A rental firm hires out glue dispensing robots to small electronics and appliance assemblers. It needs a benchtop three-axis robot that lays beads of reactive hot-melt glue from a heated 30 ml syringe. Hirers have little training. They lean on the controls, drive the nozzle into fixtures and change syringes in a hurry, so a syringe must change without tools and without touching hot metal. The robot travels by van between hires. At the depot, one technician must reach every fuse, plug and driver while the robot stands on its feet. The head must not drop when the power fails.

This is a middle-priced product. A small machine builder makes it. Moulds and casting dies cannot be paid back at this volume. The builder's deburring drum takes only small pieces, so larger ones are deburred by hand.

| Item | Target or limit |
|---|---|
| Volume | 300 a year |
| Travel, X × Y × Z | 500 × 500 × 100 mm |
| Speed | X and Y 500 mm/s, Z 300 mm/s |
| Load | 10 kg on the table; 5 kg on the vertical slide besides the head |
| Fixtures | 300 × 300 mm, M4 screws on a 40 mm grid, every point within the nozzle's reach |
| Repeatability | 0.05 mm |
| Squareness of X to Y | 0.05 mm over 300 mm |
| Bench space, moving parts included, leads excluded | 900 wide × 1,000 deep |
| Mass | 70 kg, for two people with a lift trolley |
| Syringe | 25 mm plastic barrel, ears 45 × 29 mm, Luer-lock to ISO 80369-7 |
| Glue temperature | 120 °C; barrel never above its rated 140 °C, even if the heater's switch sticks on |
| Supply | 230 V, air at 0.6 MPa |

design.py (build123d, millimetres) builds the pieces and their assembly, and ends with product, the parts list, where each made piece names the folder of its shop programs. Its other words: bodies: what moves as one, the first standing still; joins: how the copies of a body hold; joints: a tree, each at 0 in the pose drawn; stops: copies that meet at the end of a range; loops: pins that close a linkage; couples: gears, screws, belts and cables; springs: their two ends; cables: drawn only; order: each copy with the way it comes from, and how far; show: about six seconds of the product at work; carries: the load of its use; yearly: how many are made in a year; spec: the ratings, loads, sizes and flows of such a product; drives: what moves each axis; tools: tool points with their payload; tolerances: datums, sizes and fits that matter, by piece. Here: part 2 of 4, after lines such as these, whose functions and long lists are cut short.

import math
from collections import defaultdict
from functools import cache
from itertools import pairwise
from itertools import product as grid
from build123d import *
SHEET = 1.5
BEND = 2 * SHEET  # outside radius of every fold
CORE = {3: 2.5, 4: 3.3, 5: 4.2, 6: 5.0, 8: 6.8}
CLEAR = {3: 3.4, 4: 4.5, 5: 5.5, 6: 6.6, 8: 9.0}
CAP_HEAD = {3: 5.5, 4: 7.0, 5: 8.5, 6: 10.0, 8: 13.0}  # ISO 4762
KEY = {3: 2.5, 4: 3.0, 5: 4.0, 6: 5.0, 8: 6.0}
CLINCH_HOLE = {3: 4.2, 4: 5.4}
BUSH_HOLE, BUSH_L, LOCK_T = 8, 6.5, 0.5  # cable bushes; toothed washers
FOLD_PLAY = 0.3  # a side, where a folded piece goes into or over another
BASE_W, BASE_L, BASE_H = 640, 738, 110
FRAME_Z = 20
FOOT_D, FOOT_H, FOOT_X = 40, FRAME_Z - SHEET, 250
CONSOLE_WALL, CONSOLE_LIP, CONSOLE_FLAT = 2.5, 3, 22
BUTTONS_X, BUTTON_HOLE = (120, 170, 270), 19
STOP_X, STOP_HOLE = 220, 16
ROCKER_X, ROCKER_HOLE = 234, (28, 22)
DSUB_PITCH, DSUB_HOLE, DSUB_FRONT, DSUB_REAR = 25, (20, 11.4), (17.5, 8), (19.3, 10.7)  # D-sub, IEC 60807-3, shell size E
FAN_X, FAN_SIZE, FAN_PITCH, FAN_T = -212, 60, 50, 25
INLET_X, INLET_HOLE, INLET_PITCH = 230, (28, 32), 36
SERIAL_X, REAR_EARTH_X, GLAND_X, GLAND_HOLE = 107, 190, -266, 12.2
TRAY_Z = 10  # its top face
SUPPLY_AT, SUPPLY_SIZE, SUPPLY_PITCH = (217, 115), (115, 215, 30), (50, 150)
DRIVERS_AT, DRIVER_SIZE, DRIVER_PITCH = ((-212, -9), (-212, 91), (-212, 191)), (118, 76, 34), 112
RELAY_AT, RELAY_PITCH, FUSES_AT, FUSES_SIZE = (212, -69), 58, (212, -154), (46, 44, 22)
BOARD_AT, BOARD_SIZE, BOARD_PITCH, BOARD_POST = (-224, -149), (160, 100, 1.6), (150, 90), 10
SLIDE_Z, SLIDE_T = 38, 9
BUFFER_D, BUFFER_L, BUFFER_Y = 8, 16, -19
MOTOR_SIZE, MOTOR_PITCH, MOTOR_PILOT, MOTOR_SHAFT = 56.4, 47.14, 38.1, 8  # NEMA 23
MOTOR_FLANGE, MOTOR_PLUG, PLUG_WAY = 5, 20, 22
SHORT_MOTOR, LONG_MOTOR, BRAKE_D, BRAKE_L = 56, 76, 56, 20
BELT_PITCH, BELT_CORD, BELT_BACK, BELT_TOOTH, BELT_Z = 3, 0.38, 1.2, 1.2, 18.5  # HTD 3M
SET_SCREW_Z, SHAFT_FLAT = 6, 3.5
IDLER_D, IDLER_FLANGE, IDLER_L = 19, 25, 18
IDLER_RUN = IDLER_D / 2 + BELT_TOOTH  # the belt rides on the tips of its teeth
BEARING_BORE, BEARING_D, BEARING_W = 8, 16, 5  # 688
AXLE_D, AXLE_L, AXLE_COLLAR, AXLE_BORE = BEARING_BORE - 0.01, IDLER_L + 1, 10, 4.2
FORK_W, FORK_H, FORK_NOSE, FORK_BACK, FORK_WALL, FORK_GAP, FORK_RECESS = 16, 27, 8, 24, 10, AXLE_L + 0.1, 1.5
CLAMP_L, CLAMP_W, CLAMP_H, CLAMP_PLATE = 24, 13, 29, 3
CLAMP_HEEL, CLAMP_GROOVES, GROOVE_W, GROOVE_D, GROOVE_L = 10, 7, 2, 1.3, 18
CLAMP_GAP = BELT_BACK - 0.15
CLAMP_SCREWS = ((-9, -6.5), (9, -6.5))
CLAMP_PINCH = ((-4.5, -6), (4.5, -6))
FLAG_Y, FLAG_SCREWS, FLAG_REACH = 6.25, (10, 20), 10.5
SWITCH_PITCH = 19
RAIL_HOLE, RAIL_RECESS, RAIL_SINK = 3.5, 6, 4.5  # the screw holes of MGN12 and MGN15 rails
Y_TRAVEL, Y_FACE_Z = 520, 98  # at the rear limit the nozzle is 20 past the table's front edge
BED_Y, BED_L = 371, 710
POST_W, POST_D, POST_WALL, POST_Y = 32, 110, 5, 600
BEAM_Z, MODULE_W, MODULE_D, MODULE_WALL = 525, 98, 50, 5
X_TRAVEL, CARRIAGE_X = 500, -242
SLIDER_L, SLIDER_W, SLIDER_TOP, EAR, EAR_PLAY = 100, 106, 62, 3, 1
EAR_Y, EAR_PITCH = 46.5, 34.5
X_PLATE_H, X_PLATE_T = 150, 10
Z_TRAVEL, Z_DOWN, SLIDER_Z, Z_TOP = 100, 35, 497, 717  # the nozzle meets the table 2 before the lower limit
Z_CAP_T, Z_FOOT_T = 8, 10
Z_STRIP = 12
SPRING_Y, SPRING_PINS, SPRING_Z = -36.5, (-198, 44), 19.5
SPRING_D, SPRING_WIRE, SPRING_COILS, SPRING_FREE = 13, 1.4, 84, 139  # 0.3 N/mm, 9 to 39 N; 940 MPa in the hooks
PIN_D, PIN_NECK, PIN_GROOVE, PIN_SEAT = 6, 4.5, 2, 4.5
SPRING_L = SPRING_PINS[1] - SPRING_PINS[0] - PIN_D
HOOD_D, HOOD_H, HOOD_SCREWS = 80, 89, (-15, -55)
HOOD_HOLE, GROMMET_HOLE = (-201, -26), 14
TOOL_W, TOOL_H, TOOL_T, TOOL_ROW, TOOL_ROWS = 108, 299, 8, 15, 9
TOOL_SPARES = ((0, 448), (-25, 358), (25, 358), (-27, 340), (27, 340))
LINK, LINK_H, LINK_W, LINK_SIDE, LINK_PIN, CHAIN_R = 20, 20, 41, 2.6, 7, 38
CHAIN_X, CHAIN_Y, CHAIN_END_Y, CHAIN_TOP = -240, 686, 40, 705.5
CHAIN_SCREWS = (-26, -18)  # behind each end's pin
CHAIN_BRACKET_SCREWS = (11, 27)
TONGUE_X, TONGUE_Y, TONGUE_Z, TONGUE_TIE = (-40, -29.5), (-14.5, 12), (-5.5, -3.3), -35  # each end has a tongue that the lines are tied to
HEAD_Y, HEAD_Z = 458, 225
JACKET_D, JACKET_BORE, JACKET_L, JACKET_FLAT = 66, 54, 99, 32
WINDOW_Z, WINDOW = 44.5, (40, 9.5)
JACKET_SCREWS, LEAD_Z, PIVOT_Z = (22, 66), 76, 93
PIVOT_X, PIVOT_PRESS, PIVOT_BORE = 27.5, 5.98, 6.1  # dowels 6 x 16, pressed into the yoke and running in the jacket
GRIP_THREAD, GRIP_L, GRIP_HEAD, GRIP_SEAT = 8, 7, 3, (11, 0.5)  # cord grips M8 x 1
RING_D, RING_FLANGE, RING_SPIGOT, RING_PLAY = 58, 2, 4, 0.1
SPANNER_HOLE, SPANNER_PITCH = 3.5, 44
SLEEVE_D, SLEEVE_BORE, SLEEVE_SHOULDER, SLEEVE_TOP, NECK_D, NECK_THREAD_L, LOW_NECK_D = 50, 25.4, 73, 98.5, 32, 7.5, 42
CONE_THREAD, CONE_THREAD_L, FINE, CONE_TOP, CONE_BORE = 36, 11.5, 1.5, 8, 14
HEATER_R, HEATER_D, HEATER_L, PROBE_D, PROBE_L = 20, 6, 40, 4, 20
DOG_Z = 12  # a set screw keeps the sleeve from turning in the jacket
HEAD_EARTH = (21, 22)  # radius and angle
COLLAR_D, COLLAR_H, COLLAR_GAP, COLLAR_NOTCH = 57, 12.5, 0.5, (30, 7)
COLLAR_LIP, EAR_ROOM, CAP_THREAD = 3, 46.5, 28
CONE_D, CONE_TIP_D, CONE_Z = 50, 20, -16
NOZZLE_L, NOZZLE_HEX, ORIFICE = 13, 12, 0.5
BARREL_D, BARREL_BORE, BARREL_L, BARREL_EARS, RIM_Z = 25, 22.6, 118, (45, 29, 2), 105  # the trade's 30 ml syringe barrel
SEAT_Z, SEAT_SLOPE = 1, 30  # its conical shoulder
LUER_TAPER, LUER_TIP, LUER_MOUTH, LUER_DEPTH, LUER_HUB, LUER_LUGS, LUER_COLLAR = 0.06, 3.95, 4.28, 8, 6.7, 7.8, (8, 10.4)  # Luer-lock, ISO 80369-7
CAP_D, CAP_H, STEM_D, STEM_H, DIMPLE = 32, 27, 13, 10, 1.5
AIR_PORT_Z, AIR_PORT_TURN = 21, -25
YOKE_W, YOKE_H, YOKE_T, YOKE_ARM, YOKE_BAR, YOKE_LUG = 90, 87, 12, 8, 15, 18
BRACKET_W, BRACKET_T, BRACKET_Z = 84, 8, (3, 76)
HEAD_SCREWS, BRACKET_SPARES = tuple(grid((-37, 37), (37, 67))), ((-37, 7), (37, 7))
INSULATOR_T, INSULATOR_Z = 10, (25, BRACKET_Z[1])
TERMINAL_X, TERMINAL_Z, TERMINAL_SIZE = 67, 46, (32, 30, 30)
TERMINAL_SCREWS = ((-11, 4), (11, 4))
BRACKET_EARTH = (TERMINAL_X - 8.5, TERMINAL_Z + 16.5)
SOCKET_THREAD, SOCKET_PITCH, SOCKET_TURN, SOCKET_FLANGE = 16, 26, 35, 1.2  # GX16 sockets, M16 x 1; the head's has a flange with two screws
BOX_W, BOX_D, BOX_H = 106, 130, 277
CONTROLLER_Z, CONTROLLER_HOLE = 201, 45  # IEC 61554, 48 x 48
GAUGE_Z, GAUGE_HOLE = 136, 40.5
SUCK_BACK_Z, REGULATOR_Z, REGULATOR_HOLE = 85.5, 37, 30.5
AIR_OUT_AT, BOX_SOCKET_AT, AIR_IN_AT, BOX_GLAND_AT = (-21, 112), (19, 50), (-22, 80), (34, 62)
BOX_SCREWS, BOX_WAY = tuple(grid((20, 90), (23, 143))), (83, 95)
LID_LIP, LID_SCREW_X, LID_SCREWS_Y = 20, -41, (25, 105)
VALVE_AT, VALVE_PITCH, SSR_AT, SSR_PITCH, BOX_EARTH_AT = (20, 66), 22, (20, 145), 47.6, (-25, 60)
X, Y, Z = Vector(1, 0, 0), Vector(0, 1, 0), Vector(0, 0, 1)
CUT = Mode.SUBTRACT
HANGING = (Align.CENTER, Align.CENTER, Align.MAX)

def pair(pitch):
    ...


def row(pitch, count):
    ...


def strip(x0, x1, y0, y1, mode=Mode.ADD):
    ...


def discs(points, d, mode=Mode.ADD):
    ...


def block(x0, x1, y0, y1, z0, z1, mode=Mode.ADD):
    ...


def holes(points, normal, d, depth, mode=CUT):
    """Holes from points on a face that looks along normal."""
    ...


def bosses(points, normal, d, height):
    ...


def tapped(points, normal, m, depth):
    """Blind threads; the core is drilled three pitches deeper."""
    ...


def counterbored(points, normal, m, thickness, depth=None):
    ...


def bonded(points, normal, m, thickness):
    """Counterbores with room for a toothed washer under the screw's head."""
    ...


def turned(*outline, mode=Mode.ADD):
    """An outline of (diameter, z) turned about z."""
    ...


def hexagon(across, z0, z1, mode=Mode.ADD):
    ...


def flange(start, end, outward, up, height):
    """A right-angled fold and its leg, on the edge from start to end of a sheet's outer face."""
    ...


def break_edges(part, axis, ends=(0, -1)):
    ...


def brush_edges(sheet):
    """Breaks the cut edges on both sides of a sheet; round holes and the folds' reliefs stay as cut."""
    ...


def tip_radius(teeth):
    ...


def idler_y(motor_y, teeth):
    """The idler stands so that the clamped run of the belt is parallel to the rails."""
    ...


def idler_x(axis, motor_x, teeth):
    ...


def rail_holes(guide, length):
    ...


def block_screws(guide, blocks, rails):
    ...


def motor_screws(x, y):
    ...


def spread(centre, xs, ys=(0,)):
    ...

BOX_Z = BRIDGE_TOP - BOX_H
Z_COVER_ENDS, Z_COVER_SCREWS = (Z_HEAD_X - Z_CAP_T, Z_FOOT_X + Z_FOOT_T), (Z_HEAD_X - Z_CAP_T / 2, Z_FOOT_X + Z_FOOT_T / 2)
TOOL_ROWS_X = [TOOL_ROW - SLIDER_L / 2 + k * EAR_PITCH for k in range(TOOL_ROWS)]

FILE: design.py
@cache
def make_motor_hood():
    y, back, low = MODULE_W / 2 - BEND, -HOOD_D, HOOD_H - BEND
    depth = HOOD_D - 1
    with BuildPart() as hood:
        block(0, low, -y, y, back, back + SHEET)
        flange((low, 1 - y, back), (low, y - 1, back), X, Z, depth)
        for side in (-1, 1):
            flange((0, side * y, back), (low, side * y, back), side * Y, Z, depth)
            block(low, HOOD_H, side * MODULE_W / 2, side * (MODULE_W / 2 - SHEET), back + BEND + 1, back + depth)
            holes(grid([Z_CAP_T / 2], [side * MODULE_W / 2], HOOD_SCREWS), side * Y, CLEAR[3], SHEET)
        holes(grid([Z_CAP_T / 2], CHAIN_BRACKET_SCREWS, [back]), -Z, CLEAR[3], SHEET)
        holes([(HOOD_HOLE[0] - Z_COVER_ENDS[0], HOOD_HOLE[1], back)], -Z, GROMMET_HOLE, SHEET)
    return hood.part


SHELF_DROP = Z_TOP - CHAIN_TOP + LINK_H / 2 + SHEET
CHAIN_OUT = CHAIN_Y - POST_Y - MODULE_D + SLIDER_TOP + X_PLATE_T - HOOD_D  # from the hood to the chain's middle


@cache
def make_chain_bracket():
    y0, y1 = CHAIN_BRACKET_SCREWS[0] - 6, CHAIN_BRACKET_SCREWS[1] + 5
    with BuildPart() as bracket:
        block(0, SHELF_DROP - BEND, y0, y1, -SHEET, 0)
        flange((SHELF_DROP - BEND, y0, 0), (SHELF_DROP - BEND, y1, 0), X, -Z, CHAIN_OUT + LINK_W / 2)
        holes(grid([Z_CAP_T / 2], CHAIN_BRACKET_SCREWS, [0]), Z, CLEAR[3], SHEET)
        holes([(SHELF_DROP, CHAIN_END_Y + x, -CHAIN_OUT) for x in CHAIN_SCREWS], X, CLEAR[3], SHEET)
    return bracket.part


@cache
def make_tool_plate():
    with BuildPart() as plate:
        with BuildSketch():
            with Locations(((TOOL_H - SLIDER_L) / 2, 0)):
                RectangleRounded(TOOL_H, TOOL_W, 2)
        extrude(amount=TOOL_T)
        break_edges(plate, Axis.Z, [-1])
        counterbored(grid(TOOL_ROWS_X, pair(2 * EAR_Y), [TOOL_T]), Z, 4, TOOL_T)
        holes([(SLIDER_Z - z, x, TOOL_T) for x, z in TOOL_SPARES], Z, 4, TOOL_T)
        holes([(SLIDER_Z - HEAD_Z - z, x, TOOL_T) for x, z in HEAD_SCREWS], Z, 4, TOOL_T)
    return plate.part


@cache
def make_spring_pin():
    """In the body it takes the spring's hook in its lower groove, in the slider in its upper one."""
    seat, hooks = PIN_SEAT + 0.04, (SPRING_Z - Z_STRIP, SLIDE_Z - SPRING_Z)
    top = hooks[1] + 3
    with BuildPart() as pin:
        turned((0, -6), (seat - 0.8, -6), (seat, -5.4), (seat, 0), (PIN_D, 0), (PIN_D, top - 0.5), (PIN_D - 1, top), (0, top))
        for hook in hooks:
            low, high = (hook + z for z in pair(PIN_GROOVE))
            turned((PIN_NECK, low), (PIN_D, low), (PIN_D, high), (PIN_NECK, high), mode=CUT)
    return pin.part


@cache
def make_balance_spring():
    with BuildPart() as spring:
        bosses([(0, 0, 0)], Z, SPRING_D, SPRING_L)
        holes([(0, 0, 0)], -Z, SPRING_D - 2 * SPRING_WIRE, SPRING_L)
    return spring.part


# Pieces that the three belt drives share


@cache
def make_idler():
    end, seat, bore = IDLER_L / 2, IDLER_L / 2 - BEARING_W, BEARING_D - 0.015
    half = [(IDLER_D, end - 1), (IDLER_FLANGE, end - 1), (IDLER_FLANGE, end), (BEARING_D + 0.6, end), (bore, end - 0.3), (bore, seat), (BEARING_D - 2, seat)]
    with BuildPart() as idler:
        turned(*half, *((d, -z) for d, z in reversed(half)))
    return idler.part


@cache
def make_idler_axle():
    """Its collar is captive between the bearings; its ends stand proud of the idler and are clamped between the fork's cheeks."""
    end, shoulder = AXLE_L / 2, IDLER_L / 2 - BEARING_W - 0.05
    half = [(AXLE_COLLAR, shoulder), (AXLE_D, shoulder), (AXLE_D, end - 0.3), (AXLE_D - 0.6, end), (AXLE_BORE, end)]
    with BuildPart() as axle:
        turned(*half, *((d, -z) for d, z in reversed(half)))
    return axle.part


@cache
def make_idler_fork():
    with BuildPart() as fork:
        with BuildSketch(Plane.XZ):
            strip(-FORK_NOSE, FORK_BACK, *pair(FORK_H))
            strip(-FORK_NOSE, FORK_BACK - FORK_WALL, *pair(FORK_GAP), CUT)
        extrude(amount=FORK_W / 2, both=True)
        counterbored([(0, 0, FORK_H / 2)], Z, 4, FORK_H / 2, FORK_RECESS)
        holes([(0, 0, 0)], Z, 4, FORK_H / 2)
        holes([(FORK_BACK, 0, 0)], X, 5, FORK_WALL)
    return fork.part


@cache
def make_belt_clamp():
    """Its grooves take the belt's teeth; the plate is screwed onto the heel above them and squeezes the belt's back."""
    with BuildPart() as clamp:
        block(*pair(CLAMP_L), -CLAMP_W, 0, -CLAMP_H, 0)
        block(*pair(CLAMP_L), 0, CLAMP_GAP, -CLAMP_HEEL, 0)
        with BuildSketch(Plane.XZ):
            with Locations(*grid(row(BELT_PITCH, CLAMP_GROOVES), [-CLAMP_H])):
                SlotOverall(2 * GROOVE_L, GROOVE_W, rotation=90)
        extrude(amount=GROOVE_D, mode=CUT)
        tapped([(x, y, 0) for x, y in CLAMP_SCREWS], Z, 3, 7)
        holes([(x, CLAMP_GAP, z) for x, z in CLAMP_PINCH], Y, 3, CLAMP_W + CLAMP_GAP)
    return clamp.part


@cache
def make_clamp_plate():
    with BuildPart() as plate:
        with BuildSketch(Plane.XZ):
            with Locations((0, -CLAMP_H / 2)):
                RectangleRounded(CLAMP_L, CLAMP_H, 1.5)
            discs(CLAMP_PINCH, CLEAR[3], CUT)
        extrude(amount=-CLAMP_PLATE)
    return plate.part


@cache
def make_home_flag():
    edge = BEND - SHEET / 2
    with BuildPart() as flag:
        block(-FLAG_REACH, FLAG_SCREWS[1] + 5, edge, 2 * FLAG_Y - edge, 0, SHEET)
        flange((-FLAG_REACH, edge, SHEET), (-1, edge, SHEET), -Y, -Z, SLIDE_T)
        holes(grid(FLAG_SCREWS, [FLAG_Y], [SHEET]), Z, CLEAR[3], SHEET)
    return flag.part


# Head


def side_window(z, size):
    with BuildSketch(Plane.XZ) as window:
        with Locations((0, z)):
            SlotOverall(*size)
    extrude(window.sketch, JACKET_D, mode=CUT)


@cache
def make_jacket():
    with BuildPart() as jacket:
        turned((JACKET_BORE, 0), (JACKET_D - 1.6, 0), (JACKET_D, 0.8), (JACKET_D, JACKET_L - 0.8), (JACKET_D - 1.6, JACKET_L), (JACKET_BORE, JACKET_L))
        turned((JACKET_D - 0.6, WINDOW_Z - 0.4), (JACKET_D, WINDOW_Z - 0.4), (JACKET_D, WINDOW_Z + 0.4), (JACKET_D - 0.6, WINDOW_Z + 0.4), mode=CUT)
        side_window(WINDOW_Z, WINDOW)
        block(*pair(JACKET_D), JACKET_FLAT, JACKET_D, 0, JACKET_L, CUT)
        holes(grid([0], [JACKET_FLAT], (DOG_Z, *JACKET_SCREWS)), Y, 4, 6)
        holes([(0, 0, JACKET_L)], Z, RING_D + 0.2, RING_FLANGE)
        for side in (-1, 1):
            holes([(side * JACKET_D / 2, 0, PIVOT_Z)], side * X, PIVOT_BORE, 8)
        holes([(JACKET_D / 2, 0, LEAD_Z)], X, *GRIP_SEAT)
        holes([(JACKET_D / 2, 0, LEAD_Z)], X, GRIP_THREAD, 8)
    return jacket.part


def insulator(bore, height):
    """A flange under z = 0 and a spigot above it, which centres in the jacket."""
    spigot = JACKET_BORE - RING_PLAY
    turned((bore, -RING_FLANGE), (RING_D, -RING_FLANGE), (RING_D, 0), (spigot, 0), (spigot, height - 0.5), (spigot - 1, height), (bore, height))


@cache
def make_insulating_ring():
    with BuildPart() as ring:
        insulator(LOW_NECK_D + RING_PLAY, RING_SPIGOT - 0.2)
    return ring.part


@cache
def make_insulating_nut():
    """The sleeve hangs in it. It lies flush in the jacket and is tightened with a pin spanner."""
    with BuildPart() as nut:
        insulator(NECK_D, RING_SPIGOT)
        holes(grid(pair(SPANNER_PITCH), [0], [-RING_FLANGE]), -Z, SPANNER_HOLE, 3)
    return nut.part


SLEEVE_BOTTOM, COLLAR_Z = -RING_FLANGE, JACKET_L + COLLAR_GAP
# Two heaters, the temperature probe and the thermal fuse: angle, bore and depth
POCKETS = ((0, HEATER_D, HEATER_L), (180, HEATER_D, HEATER_L), (270, PROBE_D, PROBE_L), (90, HEATER_D, PROBE_L))
GRUB_Z, GRUB_FACE = SLEEVE_SHOULDER - 12, 10


def round_head(angle, x, y, z):
    return Vector(x, y, z).rotate(Axis.Z, angle)


def grub_way(angle):
    return X if angle % 180 else Y


@cache
def make_heat_sleeve():
    relief, runout = NECK_D - 2.4, SLEEVE_TOP - NECK_THREAD_L
    with BuildPart() as sleeve:
        turned(
            (SLEEVE_BORE, SLEEVE_BOTTOM), (LOW_NECK_D - 1, SLEEVE_BOTTOM), (LOW_NECK_D, SLEEVE_BOTTOM + 0.5), (LOW_NECK_D, RING_SPIGOT),
            (SLEEVE_D, RING_SPIGOT), (SLEEVE_D, SLEEVE_SHOULDER), (NECK_D, SLEEVE_SHOULDER), (NECK_D, SLEEVE_TOP - 1),
            (NECK_D - 2, SLEEVE_TOP), (SLEEVE_BORE + 1.6, SLEEVE_TOP), (SLEEVE_BORE, SLEEVE_TOP - 0.8),
        )
        turned((relief, runout - 3), (NECK_D, runout - 3), (NECK_D, runout), (relief, runout), mode=CUT)
        holes([(0, 0, SLEEVE_BOTTOM)], -Z, CONE_THREAD - FINE, CONE_THREAD_L + 2.5)
        holes([(0, 0, SLEEVE_BOTTOM)], -Z, CONE_THREAD, CONE_THREAD_L)
        tapped([round_head(HEAD_EARTH[1], HEAD_EARTH[0], 0, SLEEVE_SHOULDER)], Z, 4, 6.5)
        holes([(0, SLEEVE_D / 2, DOG_Z)], Y, CLEAR[4], 4.5)
        for angle, d, depth in POCKETS:
            holes([round_head(angle, HEATER_R, 0, SLEEVE_SHOULDER)], Z, d, depth + 1)
            way, pocket = grub_way(angle), round_head(angle, HEATER_R, 0, GRUB_Z)
            holes([pocket + GRUB_FACE * way], -way, 5.5, 10)
            holes([pocket + GRUB_FACE * way], way, 3, GRUB_FACE)
    return sleeve.part


@cache
def make_collar():
    """The cap's bayonet: the syringe's ears enter by the notch and turn over the lips, so the cap lifts the syringe out.
    It touches nothing hot, and lands on the insulating nut before the star screw can crush the barrel."""
    width, height = COLLAR_NOTCH
    with BuildPart() as collar:
        turned((CAP_THREAD, 0), (COLLAR_D, 0), (COLLAR_D, COLLAR_H - 0.5), (COLLAR_D - 1, COLLAR_H), (CAP_THREAD, COLLAR_H))
        holes([(0, 0, height)], Z, EAR_ROOM, height - COLLAR_LIP)
        block(*pair(width), *pair(COLLAR_D), 0, height, CUT)
    return collar.part


def shoulder_z(d):
    """The height of the syringe's shoulder, and of its seat, at a diameter."""
    return SEAT_Z - (BARREL_D - d) / 2 * math.tan(math.radians(SEAT_SLOPE))


@cache
def make_nozzle_cone():
    """It is screwed tight against the sleeve's end; the syringe seats in it, and its bore centres and warms the nozzle."""
    top, relief = SLEEVE_BOTTOM, CONE_THREAD - 2.4
    with BuildPart() as cone:
        turned(
            (CONE_BORE, CONE_Z), (CONE_TIP_D, CONE_Z), (CONE_D, top - 2), (CONE_D, top), (relief, top), (relief, top + 3),
            (CONE_THREAD, top + 3), (CONE_THREAD, CONE_TOP - 1), (CONE_THREAD - 2, CONE_TOP), (SLEEVE_BORE + 1.6, CONE_TOP),
            (SLEEVE_BORE, CONE_TOP - 0.8), (SLEEVE_BORE, shoulder_z(SLEEVE_BORE)), (CONE_BORE, shoulder_z(CONE_BORE)),
        )
    return cone.part


TIP_Z = RIM_Z - BARREL_L
HUB_TOP = TIP_Z + (LUER_MOUTH - LUER_TIP) / LUER_TAPER - CONE_Z
NOZZLE_D, NOZZLE_GUIDE, NOZZLE_HEX_L, NOZZLE_BORE, LUG_T = CONE_BORE - 0.08, 4.5, 4, 2, 1
LUER_FLOOR = LUER_MOUTH - LUER_TAPER * LUER_DEPTH


@cache
def make_nozzle():
    """It locks onto the syringe and is changed with it, so the glue wets nothing else."""
    lug, floor = HUB_TOP - LUG_T, HUB_TOP - LUER_DEPTH
    with BuildPart() as nozzle:
        hexagon(NOZZLE_HEX, -NOZZLE_HEX_L, 0)
        turned(
            (0, -NOZZLE_L), (1.5, -NOZZLE_L), (8, -6), (8, 0), (NOZZLE_D, 0), (NOZZLE_D, NOZZLE_GUIDE),
            (LUER_HUB, NOZZLE_GUIDE), (LUER_HUB, lug), (LUER_LUGS, lug), (LUER_LUGS, HUB_TOP), (0, HUB_TOP),
        )
        for side in (-1, 1):
            block(*pair(LUER_LUGS), side * LUER_HUB / 2, side * LUER_LUGS, lug, HUB_TOP, CUT)
        turned((0, HUB_TOP), (LUER_MOUTH, HUB_TOP), (LUER_FLOOR, floor), (NOZZLE_BORE, floor), (NOZZLE_BORE, 3 - NOZZLE_L), (0, 2.64 - NOZZLE_L), mode=CUT)
        holes([(0, 0, -NOZZLE_L)], -Z, ORIFICE, 3)
    return nozzle.part


CAP_SEAL_D, SEAL_CORD, CAP_SEAL_Z, CAP_SPIGOT, AIR_WAY, DIMPLE_D = 19, 2, -6, 11, 5, 5.5
CAP_BOSS, CAP_RELIEF = COLLAR_Z + COLLAR_H - RIM_Z, 2


@cache
def make_air_cap():
    spigot, top, relief, runout = BARREL_BORE - 0.2, CAP_H + STEM_H, CAP_THREAD - 1.6, CAP_BOSS - CAP_RELIEF
    with BuildPart() as cap:
        turned(
            (0, -CAP_SPIGOT), (spigot - 2, -CAP_SPIGOT), (spigot, 1.5 - CAP_SPIGOT), (spigot, 0), (relief, 0), (CAP_THREAD, 0.8),
            (CAP_THREAD, runout), (relief, runout), (relief, CAP_BOSS), (CAP_D, CAP_BOSS), (CAP_D, CAP_H - 0.5),
            (CAP_D - 1, CAP_H), (STEM_D, CAP_H), (STEM_D, top - 0.5), (STEM_D - 1, top), (0, top),
        )
        groove = CAP_SEAL_D + 0.4
        turned((groove, CAP_SEAL_Z - 1.3), (spigot, CAP_SEAL_Z - 1.3), (spigot, CAP_SEAL_Z + 1.3), (groove, CAP_SEAL_Z + 1.3), mode=CUT)
        holes([(0, 0, top)], Z, DIMPLE_D, DIMPLE)
        holes([(0, 0, -CAP_SPIGOT)], -Z, AIR_WAY, CAP_SPIGOT + AIR_PORT_Z + 2.5)
        port = (0, CAP_D / 2, AIR_PORT_Z)
        holes([port], Y, 10, 1)
        holes([port], Y, 5, 8)
        holes([port], Y, CORE[5], CAP_D / 2)
    return cap.part


CAP_GRIP_D, CAP_GRIP_SKIRT, ELBOW_NOTCH = 48, 62, 12


@cache
def make_cap_grip():
    """It keeps fingers off the metal of cap and collar. It is pressed on from below, with its notch round the elbow."""
    bore, skirt, under, low, top = CAP_D - 0.02, COLLAR_D + 0.4, CAP_BOSS + 0.2, COLLAR_Z - RIM_Z + 0.5, CAP_H - 1
    with BuildPart() as grip:
        turned(
            (bore, under), (skirt, under), (skirt, low), (CAP_GRIP_SKIRT, low), (CAP_GRIP_SKIRT, CAP_BOSS + 2), (CAP_GRIP_SKIRT - 2, CAP_BOSS + 3),
            (CAP_GRIP_D, CAP_BOSS + 3), (CAP_GRIP_D, top - 1), (CAP_GRIP_D - 2, top), (bore, top),
        )
        block(*pair(ELBOW_NOTCH), 0, CAP_GRIP_SKIRT, AIR_PORT_Z - 5.5, CAP_H, CUT)
    return grip.part


YOKE_TOP = YOKE_H - YOKE_T / 2


@cache
def make_yoke():
    low, lug = -YOKE_T / 2, JACKET_D / 2 + 0.2
    with BuildPart() as yoke:
        with BuildSketch(Plane.XZ) as outline:
            strip(*pair(YOKE_W), low, YOKE_TOP)
            fillet(outline.vertices().group_by(Axis.Y)[-1], 2)
            with Locations((0, (low + YOKE_LUG + YOKE_TOP - YOKE_BAR) / 2)):
                RectangleRounded(YOKE_W - 2 * YOKE_ARM, YOKE_H - YOKE_LUG - YOKE_BAR, 3.5, mode=CUT)
            strip(-lug, lug, low, low + 2 * YOKE_LUG, CUT)
        extrude(amount=YOKE_T / 2, both=True)
        holes([(0, 0, YOKE_TOP)], Z, 5, YOKE_BAR)
        for side in (-1, 1):
            holes([(side * YOKE_W / 2, 0, 0)], side * X, PIVOT_PRESS, YOKE_W / 2 - lug)
    return yoke.part


@cache
def make_head_bracket():
    wing = TERMINAL_X + TERMINAL_SIZE[0] / 2
    with BuildPart() as bracket:
        with BuildSketch(Plane.XZ) as outline:
            strip(*pair(BRACKET_W), *BRACKET_Z)
            strip(0, wing, TERMINAL_Z, TERMINAL_Z + TERMINAL_SIZE[2])
            fillet(outline.vertices().sort_by_distance((BRACKET_W / 2, TERMINAL_Z))[0], 3.5)
        extrude(amount=-BRACKET_T)
        bonded(grid([0], [BRACKET_T], JACKET_SCREWS), Y, 4, BRACKET_T)
        bonded([(TERMINAL_X + x, BRACKET_T, TERMINAL_Z + z) for x, z in TERMINAL_SCREWS], Y, 3, BRACKET_T)
        holes([(x, BRACKET_T, z) for x, z in HEAD_SCREWS + BRACKET_SPARES], Y, CLEAR[4], BRACKET_T)
        holes([(BRACKET_EARTH[0], BRACKET_T, BRACKET_EARTH[1])], Y, 4, BRACKET_T)
    return bracket.part


@cache
def make_insulating_block():
    with BuildPart() as pad:
        block(*pair(BRACKET_W), 0, INSULATOR_T, *INSULATOR_Z)
        holes([(x, INSULATOR_T, z) for x, z in HEAD_SCREWS], Y, CLEAR[4], INSULATOR_T)
    return pad.part


TERMINAL_LEAD_Y, TERMINAL_WALL, TERMINAL_ROOF = -10, 2.5, 5
SOCKET_SCREWS = [round_head(SOCKET_TURN, x, 0, 0) for x in pair(SOCKET_PITCH)]


@cache
def make_terminal_box():
    width, depth, height = TERMINAL_SIZE
    with BuildPart() as box:
        block(*pair(width), -depth, 0, 0, height)
        with BuildSketch(Plane.XZ):
            with Locations((0, (GRIP_L + height - TERMINAL_ROOF) / 2)):  # the cord grip lines the whole hole in the floor
                RectangleRounded(width - 2 * TERMINAL_WALL, height - GRIP_L - TERMINAL_ROOF, 4.5)
        extrude(amount=depth - TERMINAL_WALL, mode=CUT)
        tapped([(x, 0, z) for x, z in TERMINAL_SCREWS], Y, 3, 7)
        holes([(0, -depth / 2, height)], Z, SOCKET_THREAD + 0.5, TERMINAL_ROOF)
        holes([spot + (0, -depth / 2, height) for spot in SOCKET_SCREWS], Z, 3, 8)
        holes([(0, TERMINAL_LEAD_Y, 0)], -Z, GRIP_THREAD, GRIP_L)
    return box.part


# Control box


VALVE_SCREWS = spread(VALVE_AT, [0], pair(VALVE_PITCH))
SSR_SCREWS = spread(SSR_AT, [0], pair(SSR_PITCH))

@cache
def make_control_box():
    wall, low, high = BOX_W / 2, BEND, BOX_H - BEND
    with BuildPart() as box:
        block(wall - SHEET, wall, BEND, BOX_D - BEND, low, high)
        for face, way in ((0, -1), (BOX_D, 1)):
            edge = face - way * BEND
            flange((wall, edge, low), (wall, edge, high), way * Y, -X, BOX_W)
            block(-wall, wall - BEND - 1, face, face - way * SHEET, 0, BOX_H)
        for face, way in ((0, -1), (BOX_H, 1)):
            edge = face - way * BEND
            flange((wall, BEND + 1, edge), (wall, BOX_D - BEND - 1, edge), way * Z, -X, BOX_W)
            block(-wall, wall - BEND - 1, SHEET + 0.5, BOX_D - SHEET - 0.5, face, face - way * SHEET)
            holes(grid([LID_SCREW_X], LID_SCREWS_Y, [face]), way * Z, CLEAR[3], SHEET)
        block(*pair(CONTROLLER_HOLE), 0, SHEET, *(CONTROLLER_Z + z for z in pair(CONTROLLER_HOLE)), CUT)
        for z, d in ((GAUGE_Z, GAUGE_HOLE), (SUCK_BACK_Z, GLAND_HOLE), (REGULATOR_Z, REGULATOR_HOLE)):
            holes([(0, 0, z)], -Y, d, SHEET)
        holes([(*AIR_OUT_AT, BOX_H)], Z, GLAND_HOLE, SHEET)
        holes([(*BOX_SOCKET_AT, BOX_H)], Z, SOCKET_THREAD + 0.2, SHEET)
        holes([(*AIR_IN_AT, 0), (*BOX_GLAND_AT, 0)], -Z, GLAND_HOLE, SHEET)
        holes([(wall, y, z) for y, z in BOX_SCREWS], X, CLEAR[5], SHEET)
        holes([(wall, *BOX_WAY)], X, BUSH_HOLE + 0.2, SHEET)
        holes([(x, BOX_D, z) for x, z in VALVE_SCREWS + SSR_SCREWS], Y, CLEAR[4], SHEET)
        holes([(BOX_EARTH_AT[0], BOX_D, BOX_EARTH_AT[1])], Y, 4, SHEET)
        brush_edges(box)
    return box.part


@cache
def make_box_lid():
    wall, front, back, inset = -BOX_W / 2, SHEET + 0.5, BOX_D - SHEET - 0.5, SHEET + FOLD_PLAY
    with BuildPart() as lid:
        block(wall, wall + SHEET, front, back, inset + BEND, BOX_H - inset - BEND)
        for face, way in ((inset, -1), (BOX_H - inset, 1)):
            flange((wall, front, face - way * BEND), (wall, back, face - way * BEND), way * Z, X, LID_LIP)
            holes(grid([LID_SCREW_X], LID_SCREWS_Y, [face]), way * Z, CLINCH_HOLE[3], SHEET)
        with BuildSketch(Plane.YZ.offset(wall)):
            with Locations(*grid([BOX_D / 2], (50, BOX_H - 50))), GridLocations(0, 9, 1, 5):
                SlotOverall(60, 3)
        extrude(amount=SHEET, mode=CUT)
        brush_edges(lid)
    return lid.part


@cache
def make_controller_board():
    with BuildPart() as board:
        with BuildSketch():
            Rectangle(*BOARD_SIZE[:2])
            discs(grid(*map(pair, BOARD_PITCH)), 3.2, CUT)
        extrude(amount=BOARD_SIZE[2])
    return board.part


# Standard parts


def shank(m, length, top=0):
    return (0, -length), (0.77 * m, -length), (m, 0.12 * m - length), (m, top)


@cache
def make_cap_screw(m, length):
    head = CAP_HEAD[m]
    with BuildPart() as screw:
        turned(*shank(m, length), (head, 0), (head, 0.9 * m), (0.9 * head, m), (0, m))
        hexagon(KEY[m], 0.45 * m, m, CUT)
    return screw.part


@cache
def make_button_screw(m, length):
    with BuildPart() as screw:
        with BuildSketch(Plane.XZ):
            with BuildLine():
                Polyline((0.39 * m, 0.55 * m), (0, 0.55 * m), *((d / 2, z) for d, z in shank(m, length)), (0.95 * m, 0), (0.95 * m, 0.08 * m))
                RadiusArc((0.39 * m, 0.55 * m), (0.95 * m, 0.08 * m), m)
            make_face()
        revolve(axis=Axis.Z)
        hexagon(KEY[m] - 0.5, 0.22 * m, m, CUT)
    return screw.part


@cache
def make_flat_screw(m, length):
    with BuildPart() as screw:
        turned(*shank(m, length, -0.62 * m), (2.24 * m, 0), (0, 0))
        hexagon(KEY[m] - 0.5, -0.44 * m, 0, CUT)
    return screw.part


@cache
def make_set_screw(m, length):
    with BuildPart() as screw:
        turned(*shank(m, length), (0, 0))
        hexagon(m / 2, -0.39 * length, 0, CUT)
    return screw.part


@cache
def make_nut(m, across, height):
    with BuildPart() as nut:
        hexagon(across, 0, height)
        turned((m, 0), (across, 0), (across * 1.16, 0.06 * across), (across * 1.16, height - 0.06 * across), (across, height), (m, height), mode=Mode.INTERSECT)
    return nut.part


@cache
def make_ring(bore, outside, height):
    with BuildPart() as ring:
        turned((bore, 0), (outside, 0), (outside, height), (bore, height))
    return ring.part


@cache
def make_clinch_nut(m, outside, height):
    with BuildPart() as nut:
        turned((m, -0.9), (CLINCH_HOLE[m], -0.9), (CLINCH_HOLE[m], 0), (outside, 0), (outside, height), (m, height))
    return nut.part


@cache
def make_pin(d, length):
    with BuildPart() as pin:
        turned((0, 0), (0.8 * d, 0), (d, 0.1 * d), (d, length - 0.1 * d), (0.8 * d, length), (0, length))
    return pin.part


@cache
def make_stud():
    with BuildPart() as stud:
        turned((0, 0), (4, 0), (4, 11.5), (3.1, 12), (0, 12))
    return stud.part


@cache
def make_o_ring(bore, cord):
    with BuildPart() as ring:
        Torus((bore + cord) / 2, cord / 2)
    return ring.part


@cache
def make_outer_ring():
    with BuildPart() as ring:
        turned((12.6, 0), (BEARING_D, 0), (BEARING_D, BEARING_W), (12.6, BEARING_W), (12.6, BEARING_W - 0.3), (10.8, BEARING_W - 0.3), (10.8, 0.3), (12.6, 0.3))
        turned((9.5, 1.7), (10.8, 1.7), (10.8, 3.3), (9.5, 3.3))  # the row of balls
    return ring.part


@cache
def make_inner_ring():
    with BuildPart() as ring:
        turned((BEARING_BORE, 0), (10.6, 0), (10.6, 1.66), (9.42, 1.66), (9.42, 3.34), (10.6, 3.34), (10.6, BEARING_W), (BEARING_BORE, BEARING_W))
    return ring.part


@cache
def make_cable_tie():
    with BuildPart() as tie:
        with BuildSketch():
            SlotOverall(14, 8)
            SlotOverall(12, 6, mode=CUT)  # drawn tight, so that it bites into cable and tube
        extrude(amount=1.5, both=True)
        block(-2.5, 2.5, 3.5, 7.5, -2.5, 2.5)
    return tie.part


@cache
def make_chain_tie():
    """Drawn tight round a chain end's tongue and the lines on it."""
    top = 2.8
    with BuildPart() as tie:
        block(*pair(3), TONGUE_Y[0] - 1, TONGUE_Y[1] + 1, TONGUE_Z[0] - 1, top + 1)
        fillet(tie.edges().filter_by(Axis.X), 1.5)
        block(*pair(3), *TONGUE_Y, TONGUE_Z[0], top, CUT)
        block(*pair(5), TONGUE_Y[1] + 0.5, TONGUE_Y[1] + 4.5, *pair(5))
    return tie.part


@cache
def make_cord_grip():
    with BuildPart() as grip:
        turned(*shank(GRIP_THREAD, GRIP_L), (0, 0))
        hexagon(9, 0, GRIP_HEAD)
        holes([(0, 0, GRIP_HEAD)], Z, 4.6, GRIP_HEAD + GRIP_L)
    return grip.part


@cache
def make_gland():
    with BuildPart() as gland:
        turned((0, -8), (12, -8), (12, 5.5), (16.7, 5.5), (16.7, 17), (12, 22), (0, 22))
        hexagon(15, 0, 3.5)
        holes([(0, 0, 22)], Z, 7, 30)
    return gland.part


# Bought units of the drives


@cache
def make_motor(length):
    with BuildPart() as motor:
        with BuildSketch():
            RectangleRounded(MOTOR_SIZE, MOTOR_SIZE, 4)
        extrude(amount=-length)
        with BuildSketch(Plane.XY.offset(-MOTOR_FLANGE)), GridLocations(MOTOR_SIZE, MOTOR_SIZE, 2, 2):
            RectangleRounded(19, 19, 4.5)
        extrude(amount=-length, mode=CUT)
        bosses([(0, 0, 0)], Z, MOTOR_PILOT, 1.6)
        block(-MOTOR_SIZE / 2 - 3, 0, -8, 8, -MOTOR_PLUG - 4, 4 - MOTOR_PLUG)
        holes(motor_screws(0, 0), Z, 5, MOTOR_FLANGE)
        turned((0, 1.6), (8.1, 1.6), (8.1, -10), (35, -10), (35, 10 - length), (8.1, 10 - length), (8.1, -length), (0, -length), mode=CUT)
    return motor.part


@cache
def make_rotor(length):
    with BuildPart() as rotor:
        turned((0, 24), (7, 24), (MOTOR_SHAFT, 23.5), (MOTOR_SHAFT, -10.1), (34.6, -10.1), (34.6, 10.1 - length), (MOTOR_SHAFT, 10.1 - length), (MOTOR_SHAFT, 1 - length), (0, 1 - length))
        block(SHAFT_FLAT, 5, -5, 5, 3, 24, CUT)
        block(-5, 5, SHAFT_FLAT, 5, 3, 24, CUT)
    return rotor.part


@cache
def make_brake():
    with BuildPart() as brake:
        turned((0, 0), (BRAKE_D, 0), (BRAKE_D, 1 - BRAKE_L), (BRAKE_D - 2, -BRAKE_L), (0, -BRAKE_L))
    return brake.part


HUB_D = 18


@cache
def make_pulley(teeth, belt):
    tip, (low, high) = 2 * tip_radius(teeth), (BELT_Z + z for z in pair(belt + 1))
    with BuildPart() as pulley:
        turned((MOTOR_SHAFT, 2.5), (HUB_D, 2.5), (HUB_D, low - 1), (tip + 4.5, low - 1), (tip + 4.5, low), (tip, low), (tip, high), (tip + 4.5, high), (tip + 4.5, high + 1), (MOTOR_SHAFT, high + 1))
        with BuildSketch(Plane.XY.offset(low)), PolarLocations(tip / 2 - 0.3, teeth):
            Circle(0.95)
        extrude(amount=belt + 1, mode=CUT)
        for way in (X, Y):
            holes([way * HUB_D / 2 + Z * SET_SCREW_Z], way, 4, 6)
    return pulley.part


def belt_outline(centres, radii):
    """Two circles and their tangents; the clamped run lies along x."""
    (x0, y0), (x1, y1) = centres
    back = 2 * math.atan2(y1 - y0, x1 - x0) - math.pi / 2
    top = [(x, y + r) for (x, y), r in zip(centres, radii)]
    bottom = [(x + r * math.cos(back), y + r * math.sin(back)) for (x, y), r in zip(centres, radii)]
    with BuildSketch() as outline:
        with BuildLine():
            Line(*top)
            TangentArc(top[1], bottom[1], tangent=(1, 0))
            Line(*bottom)
            TangentArc(top[0], bottom[0], tangent=(-1, 0))
        make_face()
    return outline.sketch


@cache
def make_belt(axis, motor, teeth, width):
    centres = (motor, (idler_x(axis, motor[0], teeth), idler_y(motor[1], teeth)))
    with BuildSketch() as band, Locations(centres[1]):
        Circle(IDLER_RUN + BELT_BACK / 2)
        Circle(IDLER_D / 2, mode=CUT)
        strip(0, IDLER_FLANGE, *pair(IDLER_FLANGE), Mode.INTERSECT)
    with BuildPart() as belt:
        with BuildSketch(Plane.XY.offset(BELT_Z)):
            add(belt_outline(centres, (tip_radius(teeth) + BELT_BACK, IDLER_RUN + BELT_BACK)))
            add(belt_outline(centres, (tip_radius(teeth), IDLER_RUN)), mode=CUT)
            add(band.sketch)
        extrude(amount=width / 2, both=True)
    return belt.part


def rail_section(guide, play=0.0):
    width, height = guide[:2]
    with BuildSketch(Plane.YZ) as section:
        strip(*pair(width + 2 * play), 0, height + play)
        for side in (-1, 1):
            strip(side * (width / 2 - 1 + play), side * width, height - 3.5 + play, height - 1.5 - play, CUT)
    return section.sketch


@cache
def make_rail(guide, length):
    spots = [(x, 0, guide[1]) for x in rail_holes(guide, length)]
    with BuildPart() as rail:
        extrude(rail_section(guide), length / 2, both=True)
        holes(spots, Z, RAIL_HOLE, guide[1])
        holes(spots, Z, RAIL_RECESS, RAIL_SINK)
    return rail.part


@cache
def make_guide_block(guide):
    width, length, top = guide[3:6]
    with BuildPart() as carriage:
        block(*pair(length - 13), *pair(width), top / 4, top)
        block(*pair(length), *pair(width - 1), top / 4, top - 0.5)
        extrude(rail_section(guide, 0.05), length, both=True, mode=CUT)
        holes([(x, y, top) for x, y in block_screws(guide, [0], [0])], Z, 3, 4)
    return carriage.part


@cache
def make_buffer():
    with BuildPart() as buffer:
        turned(*shank(4, 5), (BUFFER_D, 0), (BUFFER_D, BUFFER_L - 1), (BUFFER_D - 2, BUFFER_L), (0, BUFFER_L))
    return buffer.part


@cache
def make_home_switch():
    with BuildPart() as switch:
        block(0, 3, *pair(26), *pair(7))
        block(3, 11, *pair(13), *pair(7))
        block(3, 11, *pair(5), *pair(7), CUT)
        holes(grid([3], pair(SWITCH_PITCH), [0]), X, 3.2, 3)
    return switch.part


def chain_lobes(x, toward, length, outer):
    """A link's two side plates round the pin at x: the outer pair has the bores, the inner pair the pins."""
    face = LINK_W / 2 - (0 if outer else LINK_SIDE + 0.2)
    for side in (-1, 1):
        holes([(x, side * face, 0)], side * Y, LINK_H - 1, LINK_SIDE, Mode.ADD)
        block(x, x + toward * length, side * face, side * (face - LINK_SIDE), *pair(LINK_H))
        if outer:
            holes([(x, side * face, 0)], side * Y, LINK_PIN + 0.2, LINK_SIDE)
        else:
            bosses([(x, side * face, 0)], side * Y, LINK_PIN, LINK_SIDE - 0.4)


def chain_bar(x0, x1, side):
    block(x0, x1, *pair(LINK_W - 2 * LINK_SIDE), side * LINK_H / 2, side * (LINK_H / 2 - 2.5))


@cache
def make_chain_link():
    with BuildPart() as link:
        chain_lobes(0, 1, 14, True)
        holes([(LINK, LINK_W / 2, 0)], Y, LINK_H + 0.4, LINK_W)
        chain_lobes(LINK, -1, 14, False)
        holes([(0, LINK_W / 2 - LINK_SIDE, 0)], Y, LINK_H + 0.4, LINK_W - 2 * LINK_SIDE)
        for side in (-1, 1):
            chain_bar(7.5, 12.5, side)
    return link.part


@cache
def make_chain_end(outer):
    with BuildPart() as end:
        chain_lobes(0, -1, 30, outer)
        chain_bar(-30, -11, -1)
        chain_bar(-14, -11, 1)
        block(*TONGUE_X, *TONGUE_Y, *TONGUE_Z)
        for x, low in ((TONGUE_X[0], TONGUE_Z[0]), (TONGUE_X[1] - 2, -LINK_H / 2)):
            block(x, x + 2, TONGUE_Y[0] - 2, TONGUE_Y[1] + 2, low, TONGUE_Z[1])
        with Locations(*((x, 0, 2.5 - LINK_H / 2) for x in CHAIN_SCREWS)):
            Cone(1.6, 3.36, 1.76, align=HANGING, mode=CUT)
            Cylinder(1.6, 2.5, align=HANGING, mode=CUT)
    return end.part


# Bought units of the base


@cache
def make_foot():
    with BuildPart() as foot:
        turned((0, -FOOT_H), (FOOT_D - 5, -FOOT_H), (FOOT_D, -2), (FOOT_D, 0), (8, 0), (8, 15), (6.5, 16), (0, 16))
    return foot.part


@cache
def make_power_supply():
    width, length, height = SUPPLY_SIZE
    with BuildPart() as supply:
        block(*pair(width), *pair(length), 0, height)
        block(*pair(width - 4), -length / 2, 14 - length / 2, 20, height, CUT)
        holes([(x, 7 - length / 2, 20) for x in row(9.5, 9)], Z, 6, 2)
        holes([(0, 60, height)], Z, 56, 2)
        holes(grid(*map(pair, SUPPLY_PITCH), [0]), -Z, 4, 6)
    return supply.part


@cache
def make_driver():
    length, width, height = DRIVER_SIZE
    with BuildPart() as driver:
        block(*pair(length), *pair(width), 0, 3)
        block(*pair(length - 18), *pair(width), 3, height)
        for x in (-24, 24):
            block(x - 20, x + 20, -width / 2, 9 - width / 2, 26, height, CUT)
        holes(grid(pair(DRIVER_PITCH), [0], [3]), Z, CLEAR[4], 3)
    return driver.part


@cache
def make_relay():
    with BuildPart() as relay:
        block(*pair(RELAY_PITCH + 10), *pair(14), 0, 3)
        block(*pair(46), *pair(30), 0, 30)
        holes(grid(pair(RELAY_PITCH), [0], [3]), Z, CLEAR[4], 3)
    return relay.part


@cache
def make_fuse_block():
    width, length, height = FUSES_SIZE
    with BuildPart() as holder:
        block(*pair(RELAY_PITCH + 10), *pair(14), 0, 3)
        block(*pair(width), *pair(length), 0, height)
        for x in row(10, 4):
            block(x - 2.5, x + 2.5, *pair(19), height, height + 8)
        holes(grid(pair(RELAY_PITCH), [0], [3]), Z, CLEAR[4], 3)
    return holder.part


@cache
def make_earth_lug():
    with BuildPart() as lug:
        turned((4.3, 0), (9, 0), (9, 0.8), (4.3, 0.8))
        block(3.5, 9, -2, 2, 0, 0.8)
        holes([(17, 0, 2.2)], X, 4.2, 9, Mode.ADD)
    return lug.part


@cache
def make_fan():
    with BuildPart() as fan:
        with BuildSketch():
            RectangleRounded(FAN_SIZE, FAN_SIZE, 4)
            Circle(28.5, mode=CUT)
            discs(grid(pair(FAN_PITCH), repeat=2), CLEAR[4], CUT)
            Circle(13)
        extrude(amount=-FAN_T)
        block(*pair(FAN_SIZE), -1.5, 1.5, -2, 0)
        block(-1.5, 1.5, *pair(FAN_SIZE), -2, 0)
        with Locations((0, 0, -14)), PolarLocations(19, 7):
            Box(15, 17, 1, rotation=(50, 0, 0))
    return fan.part


@cache
def make_mains_inlet():  # IEC 60320 C14 with a fuse drawer
    with BuildPart() as inlet:
        block(*pair(INLET_PITCH + 8), *pair(35), 0, 2.5)
        block(*pair(INLET_HOLE[0] - 0.8), *pair(INLET_HOLE[1] - 0.8), -28, 0)
        block(*pair(24.5), -2.5, 14, -14, 2.5, CUT)
        block(*pair(22), -14, -5, 1.5, 2.5, CUT)
        for x, y in ((-7, 4), (7, 4), (0, 8)):
            block(x - 1, x + 1, y - 2, y + 2, -14, -1)
        holes(grid(pair(INLET_PITCH), [0], [2.5]), Z, CLEAR[3], 2.5)
    return inlet.part


def dsub_shell(grow, z0, z1, mode=Mode.ADD, size=DSUB_FRONT):
    with BuildSketch(Plane.XY.offset(z0)) as shell:
        Trapezoid(size[0] + 2 * grow, size[1] + 2 * grow, 80, rotation=180)
        fillet(shell.vertices(), 2)
    extrude(shell.sketch, z1 - z0, mode=mode)


@cache
def make_dsub_socket():
    with BuildPart() as socket:
        block(*pair(31), *pair(12.5), 0, 1)
        dsub_shell(0, 0, 7)
        dsub_shell(0, -10, 0, size=DSUB_REAR)
        holes([*grid(row(2.77, 5), [1.4], [7]), *grid(row(2.77, 4), [-1.4], [7])], Z, 1.1, 5)
        holes(grid(pair(DSUB_PITCH), [0], [1]), Z, 3.1, 1)
    return socket.part


@cache
def make_jack_post():
    with BuildPart() as post:
        turned(*shank(3, 7), (0, 0))
        hexagon(4.8, 0, 5)
        holes([(0, 0, 5)], Z, 3, 4.5)
    return post.part


PLUG_L = 52


@cache
def make_pendant_plug():
    with BuildPart() as plug:
        with BuildSketch(Plane.XY.offset(6)):
            RectangleRounded(34, 15, 3)
        extrude(amount=9)
        with BuildSketch(Plane.XZ):
            Polygon((-9.5, 15), (9.5, 15), (9.5, 31), (6, 38), (-6, 38), (-9.5, 31), align=None)
        extrude(amount=7, both=True)
        dsub_shell(0.8, 1.5, 6)
        dsub_shell(0.05, 1.5, 7.1, CUT)
        turned((0, 38), (11, 38), (8.5, PLUG_L), (0, PLUG_L))
        for z in (41, 44.5, 48):
            turned((7.5, z), (12, z), (12, z + 1.2), (7.5, z + 1.2), mode=CUT)
        bosses(grid(pair(DSUB_PITCH), [0], [15]), Z, 5.6, 26)
        bosses(grid(pair(DSUB_PITCH), [0], [6]), -Z, 3, 3.5)
    return plug.part


BUTTON_L = 32


@cache
def make_button_housing():
    with BuildPart() as housing:
        turned((0, -BUTTON_L), (16, -BUTTON_L), (16, -22), (BUTTON_HOLE, -22), (BUTTON_HOLE, 0), (22, 0), (22, 0.8), (18.5, 2), (15.2, 2), (15.2, -4), (0, -4))
    return housing.part


@cache
def make_button_face():
    with BuildPart() as face:
        turned((0, -4), (14.6, -4), (14.6, 1.8), (13.6, 2.3), (0, 2.3))
    return face.part


@cache
def make_stop_switch():
    with BuildPart() as switch:
        turned((0, -BUTTON_L), (15, -BUTTON_L), (15, -14), (STOP_HOLE, -14), (STOP_HOLE, 0), (21, 0), (21, 10), (12.1, 10), (12.1, 4), (0, 4))
    return switch.part


@cache
def make_stop_mushroom():
    with BuildPart() as mushroom:
        with BuildSketch(Plane.XZ):
            with BuildLine():
                Polyline((0, 27), (0, 4), (6, 4), (6, 15), (14, 18), (15, 19), (15, 23))
                TangentArc((0, 27), (15, 23), tangent=(1, 0))
            make_face()
        revolve(axis=Axis.Z)
    return mushroom.part


@cache
def make_rocker_housing():
    width, height = (size - 0.2 for size in ROCKER_HOLE)
    with BuildPart() as housing:
        with BuildSketch():
            RectangleRounded(width, height, 1.6)
        extrude(amount=-26)
        block(*pair(31), *pair(25.5), 0, 2.5)
        block(*pair(width + 1.2), -4, 4, -CONSOLE_WALL - 1.5, -CONSOLE_WALL)
        for side in (-1, 1):
            block(side * (width / 2 - 2), side * (width / 2 - 0.8), -5, 5, -14, 0, CUT)
        block(*pair(21.2), *pair(18.2), -4, 2.5, CUT)
    return housing.part


@cache
def make_rocker():
    with BuildPart() as rocker:
        with BuildSketch(Plane.XZ):
            Polygon((-10.5, -4), (10.5, -4), (10.5, 3), (0, 3.6), (-10.5, 7), align=None)
        extrude(amount=9, both=True)
    return rocker.part


@cache
def make_bush(length):
    with BuildPart() as bush:
        turned((5.5, 1), (10.5, 1), (10.5, 0), (BUSH_HOLE + 0.2, 0), (BUSH_HOLE + 0.2, 1 - length), (BUSH_HOLE - 1, -length), (5.5, -length))
    return bush.part


@cache
def make_grommet():
    with BuildPart() as grommet:
        turned((10, 1.5), (18, 1.5), (18, 0), (GROMMET_HOLE, 0), (GROMMET_HOLE, -SHEET), (17, -SHEET), (15, -SHEET - 1.5), (10, -SHEET - 1.5))
    return grommet.part


# Bought units of the control box; z is out of the panel


@cache
def make_temperature_controller():
    with BuildPart() as controller:
        block(*pair(CONTROLLER_HOLE - 0.3), *pair(CONTROLLER_HOLE - 0.3), -100, 0)
        block(*pair(48), *pair(48), 0, 8)
        chamfer(controller.faces().sort_by(Axis.Z)[-1].edges(), 1)
        block(*pair(43), *pair(43), 7.4, 8, CUT)
    return controller.part


@cache
def make_display():
    with BuildPart() as display:
        block(*pair(29), *pair(9), 0, 0.4)
        for x, y in grid(row(7, 4), pair(3.6)):
            block(x - 1.3, x + 1.3, y - 1, y + 1, 0, 0.4, CUT)
    return display.part


@cache
def make_key():
    with BuildPart() as key:
        with BuildSketch():
            RectangleRounded(9.5, 7.5, 2)
        extrude(amount=1)
    return key.part


@cache
def make_controller_clip():
    with BuildPart() as clip:
        block(*pair(CONTROLLER_HOLE + 7), *pair(CONTROLLER_HOLE + 7), -14, 0)
        block(*pair(CONTROLLER_HOLE - 0.3), *pair(CONTROLLER_HOLE - 0.3), -14, 0, CUT)
    return clip.part


@cache
def make_gauge_case():
    with BuildPart() as case:
        turned((0, -34), (10, -34), (10, -20), (40, -20), (40, 0), (45, 0), (45, 5.5), (42, 8), (38, 8), (38, 3), (0, 3))
    return case.part


@cache
def make_gauge_dial():
    with BuildPart() as dial:
        bosses([(0, 0, 3)], Z, 38, 0.6)
        with BuildSketch(Plane.XY.offset(3.3)):
            with PolarLocations(16, 21, -45, 270, endpoint=True):
                Rectangle(3, 0.5)
        extrude(amount=0.3, mode=CUT)
        bosses([(0, 0, 3.6)], Z, 1.5, 1.5)
    return dial.part


@cache
def make_gauge_needle():
    with BuildPart() as needle:
        with BuildSketch(Plane.XY.offset(3.6)):
            Polygon((-14, -0.3), (11, -1), (11, 1), (-14, 0.3), align=None, rotation=40)
            Circle(2)
            Circle(0.75, mode=CUT)
        extrude(amount=0.8)
    return needle.part


@cache
def make_gauge_glass():
    with BuildPart() as glass:
        bosses([(0, 0, 6.5)], Z, 38, 1)
    return glass.part


@cache
def make_suck_back_valve():
    with BuildPart() as valve:
        block(*pair(22), *pair(22), -32, -SHEET)
        turned((0, -SHEET), (12, -SHEET), (12, 8), (0, 8))
    return valve.part


@cache
def make_knob(d, z0, z1, flutes):
    with BuildPart() as knob:
        bosses([(0, 0, z0)], Z, d, z1 - z0)
        fillet(knob.faces().sort_by(Axis.Z)[-1].edges(), d / 10)
        with BuildSketch(Plane.XY.offset(z0)), PolarLocations(d * 0.52, flutes):
            Circle(d / 20)
        extrude(amount=z1 - z0, mode=CUT)
    return knob.part


@cache
def make_regulator():
    with BuildPart() as regulator:
        block(*pair(40), *pair(40), -52, -SHEET)
        turned((0, -SHEET), (30, -SHEET), (30, 10), (27, 10), (27, 18), (0, 18))
    return regulator.part


@cache
def make_air_filter():
    with BuildPart() as air_filter:
        turned((6, 8), (12, 8), (12, -SHEET), (20, -SHEET), (20, -46), (10, -46), (10, -54), (0, -54), (0, 0), (6, 0))
    return air_filter.part


@cache
def make_bulkhead():
    with BuildPart() as union:
        turned((0, -20), (12, -20), (12, 9), (0, 9))
        hexagon(14, 0, 4)
        holes([(0, 0, 9)], Z, 6, 8)
    return union.part


@cache
def make_air_valve():
    with BuildPart() as valve:
        block(*pair(30), -26, 10 + VALVE_PITCH / 2, -23, 0)
        block(*pair(22), 10 + VALVE_PITCH / 2, 42, -23, -2)
        holes(grid([0], pair(VALVE_PITCH), [0]), Z, 4, 9)
    return valve.part


@cache
def make_heater_relay():
    with BuildPart() as relay:
        block(*pair(45), *pair(58), -23, 0)
        for end in (-1, 1):
            block(-7, 7, end * 18, end * 29, -23, -3, CUT)
        holes(grid([0], pair(SSR_PITCH), [0]), Z, CLEAR[4], 3)
    return relay.part


@cache
def make_round_socket():
    with BuildPart() as socket:
        turned((0, -10), (SOCKET_THREAD, -10), (SOCKET_THREAD, 0), (19, 0), (19, 2), (SOCKET_THREAD, 2), (SOCKET_THREAD, 9), (0, 9))
    return socket.part


@cache
def make_flanged_socket():
    with BuildPart() as socket:
        with BuildSketch():
            Circle(10)
            SlotCenterToCenter(SOCKET_PITCH, 7, rotation=SOCKET_TURN)
            discs(SOCKET_SCREWS, CLEAR[3], CUT)
        extrude(amount=SOCKET_FLANGE)
        turned((0, -8), (SOCKET_THREAD, -8), (SOCKET_THREAD, 9), (0, 9))
    return socket.part


ROUND_PLUG_TOP = 50


@cache
def make_round_plug():
    with BuildPart() as plug:
        turned((SOCKET_THREAD, 4), (18, 4), (18, 11), (14, 11), (14, 12), (16.5, 12), (16.5, 36), (12, 39), (9, ROUND_PLUG_TOP), (0, ROUND_PLUG_TOP), (0, 9), (SOCKET_THREAD, 9))
        for z in (41, 44, 47):
            turned((8, z), (13, z), (13, z + 1), (8, z + 1), mode=CUT)
    return plug.part


# Bought units of the head


@cache
def make_cartridge():
    (thread, collar), root, lock = LUER_COLLAR, TIP_Z + 9, TIP_Z + 2.1
    with BuildPart() as cartridge:
        with BuildSketch(Plane.XY.offset(RIM_Z)):
            SlotOverall(*BARREL_EARS[:2])
            Circle(BARREL_BORE / 2, mode=CUT)
        extrude(amount=-BARREL_EARS[2])
        turned(
            (NOZZLE_BORE, TIP_Z), (LUER_TIP, TIP_Z), (LUER_TIP + LUER_TAPER * (root - TIP_Z), root), (thread, root), (thread, lock), (collar, lock),
            (collar, shoulder_z(collar)), (BARREL_D, SEAT_Z), (BARREL_D, RIM_Z), (BARREL_BORE, RIM_Z), (BARREL_BORE, SEAT_Z + 1), (NOZZLE_BORE, root + 1.5),
        )
    return cartridge.part


@cache
def make_piston():
    with BuildPart() as piston:
        turned((0, -5), (BARREL_BORE, 0), (BARREL_BORE, 8), (BARREL_BORE - 2, 8), (BARREL_BORE - 2, 1), (0, -3.5))
    return piston.part


ELBOW_OUT, ELBOW_TOP = 8, 18


@cache
def make_elbow():
    with BuildPart() as elbow:
        turned((0, -4), (5, -4), (5, 0), (0, 0))
        hexagon(8, 0, 3.5)
        holes([(0, ELBOW_TOP, ELBOW_OUT)], Y, 10, ELBOW_TOP + 5, Mode.ADD)
        holes([(0, ELBOW_TOP, ELBOW_OUT)], Y, 6, 11)
        holes([(0, ELBOW_TOP, ELBOW_OUT)], Y, 3, ELBOW_TOP + 2)
        holes([(0, 0, -4)], -Z, 2.5, 4 + ELBOW_OUT)
    return elbow.part


KNOB_STUD = 44


@cache
def make_knob_stud():
    with BuildPart() as stud:
        turned(*shank(5, KNOB_STUD, 8), (0, 8))
    return stud.part


@cache
def make_star_knob():
    with BuildPart() as knob:
        with BuildSketch(Plane.XY.offset(11)) as star:
            Circle(15.5)
            with PolarLocations(16.5, 6, 30):
                Circle(5, mode=CUT)
            fillet(star.vertices(), 2)
        extrude(amount=9)
        turned((0, 0), (17, 0), (19, 1.5), (19, 11), (0, 11))
        holes([(0, 0, 0)], -Z, 5, 8)
    return knob.part


# Where everything goes, in the order of assembly; set screws and all screws on moving parts get thread locker

PLACES, BODIES, ORDER, JOINS, JOINTS, COUPLES, STOPS, DRIVES = defaultdict(list), defaultdict(list), [], [], [], [], [], []

BASE = Pos(0, 0, FRAME_Z)
TRAY = BASE * Pos(0, BASE_L / 2, TRAY_Z)
BOARD = TRAY * Pos(*BOARD_AT, BOARD_POST - SHEET) * Rot(0, 0, -90)
Y_AXIS = Plane((0, BED_Y, Y_FACE_Z), x_dir=-Y, z_dir=Z).location
X_AXIS = Plane((0, POST_Y + MODULE_D, BEAM_Z), x_dir=X, z_dir=-Y).location
Z_AXIS = Plane((CARRIAGE_X, POST_Y + MODULE_D - SLIDER_TOP - X_PLATE_T, SLIDER_Z), x_dir=-Z, z_dir=-Y).location
HEAD = Pos(CARRIAGE_X, HEAD_Y, HEAD_Z)
BOX = Pos(-BASE_W / 2 - POST_W - BOX_W / 2, POST_Y, BOX_Z)


def point(frame, *at):
    return [round(v, 3) for v in (frame * Pos(*at)).position]


def heading(frame, way):
    return [round(v, 4) for v in (frame * Pos(Vector(way))).position - frame.position]


def panel(at, normal):
    """A panel part's place, with its x along the robot's."""
    return Plane(at, x_dir=X, z_dir=normal).location
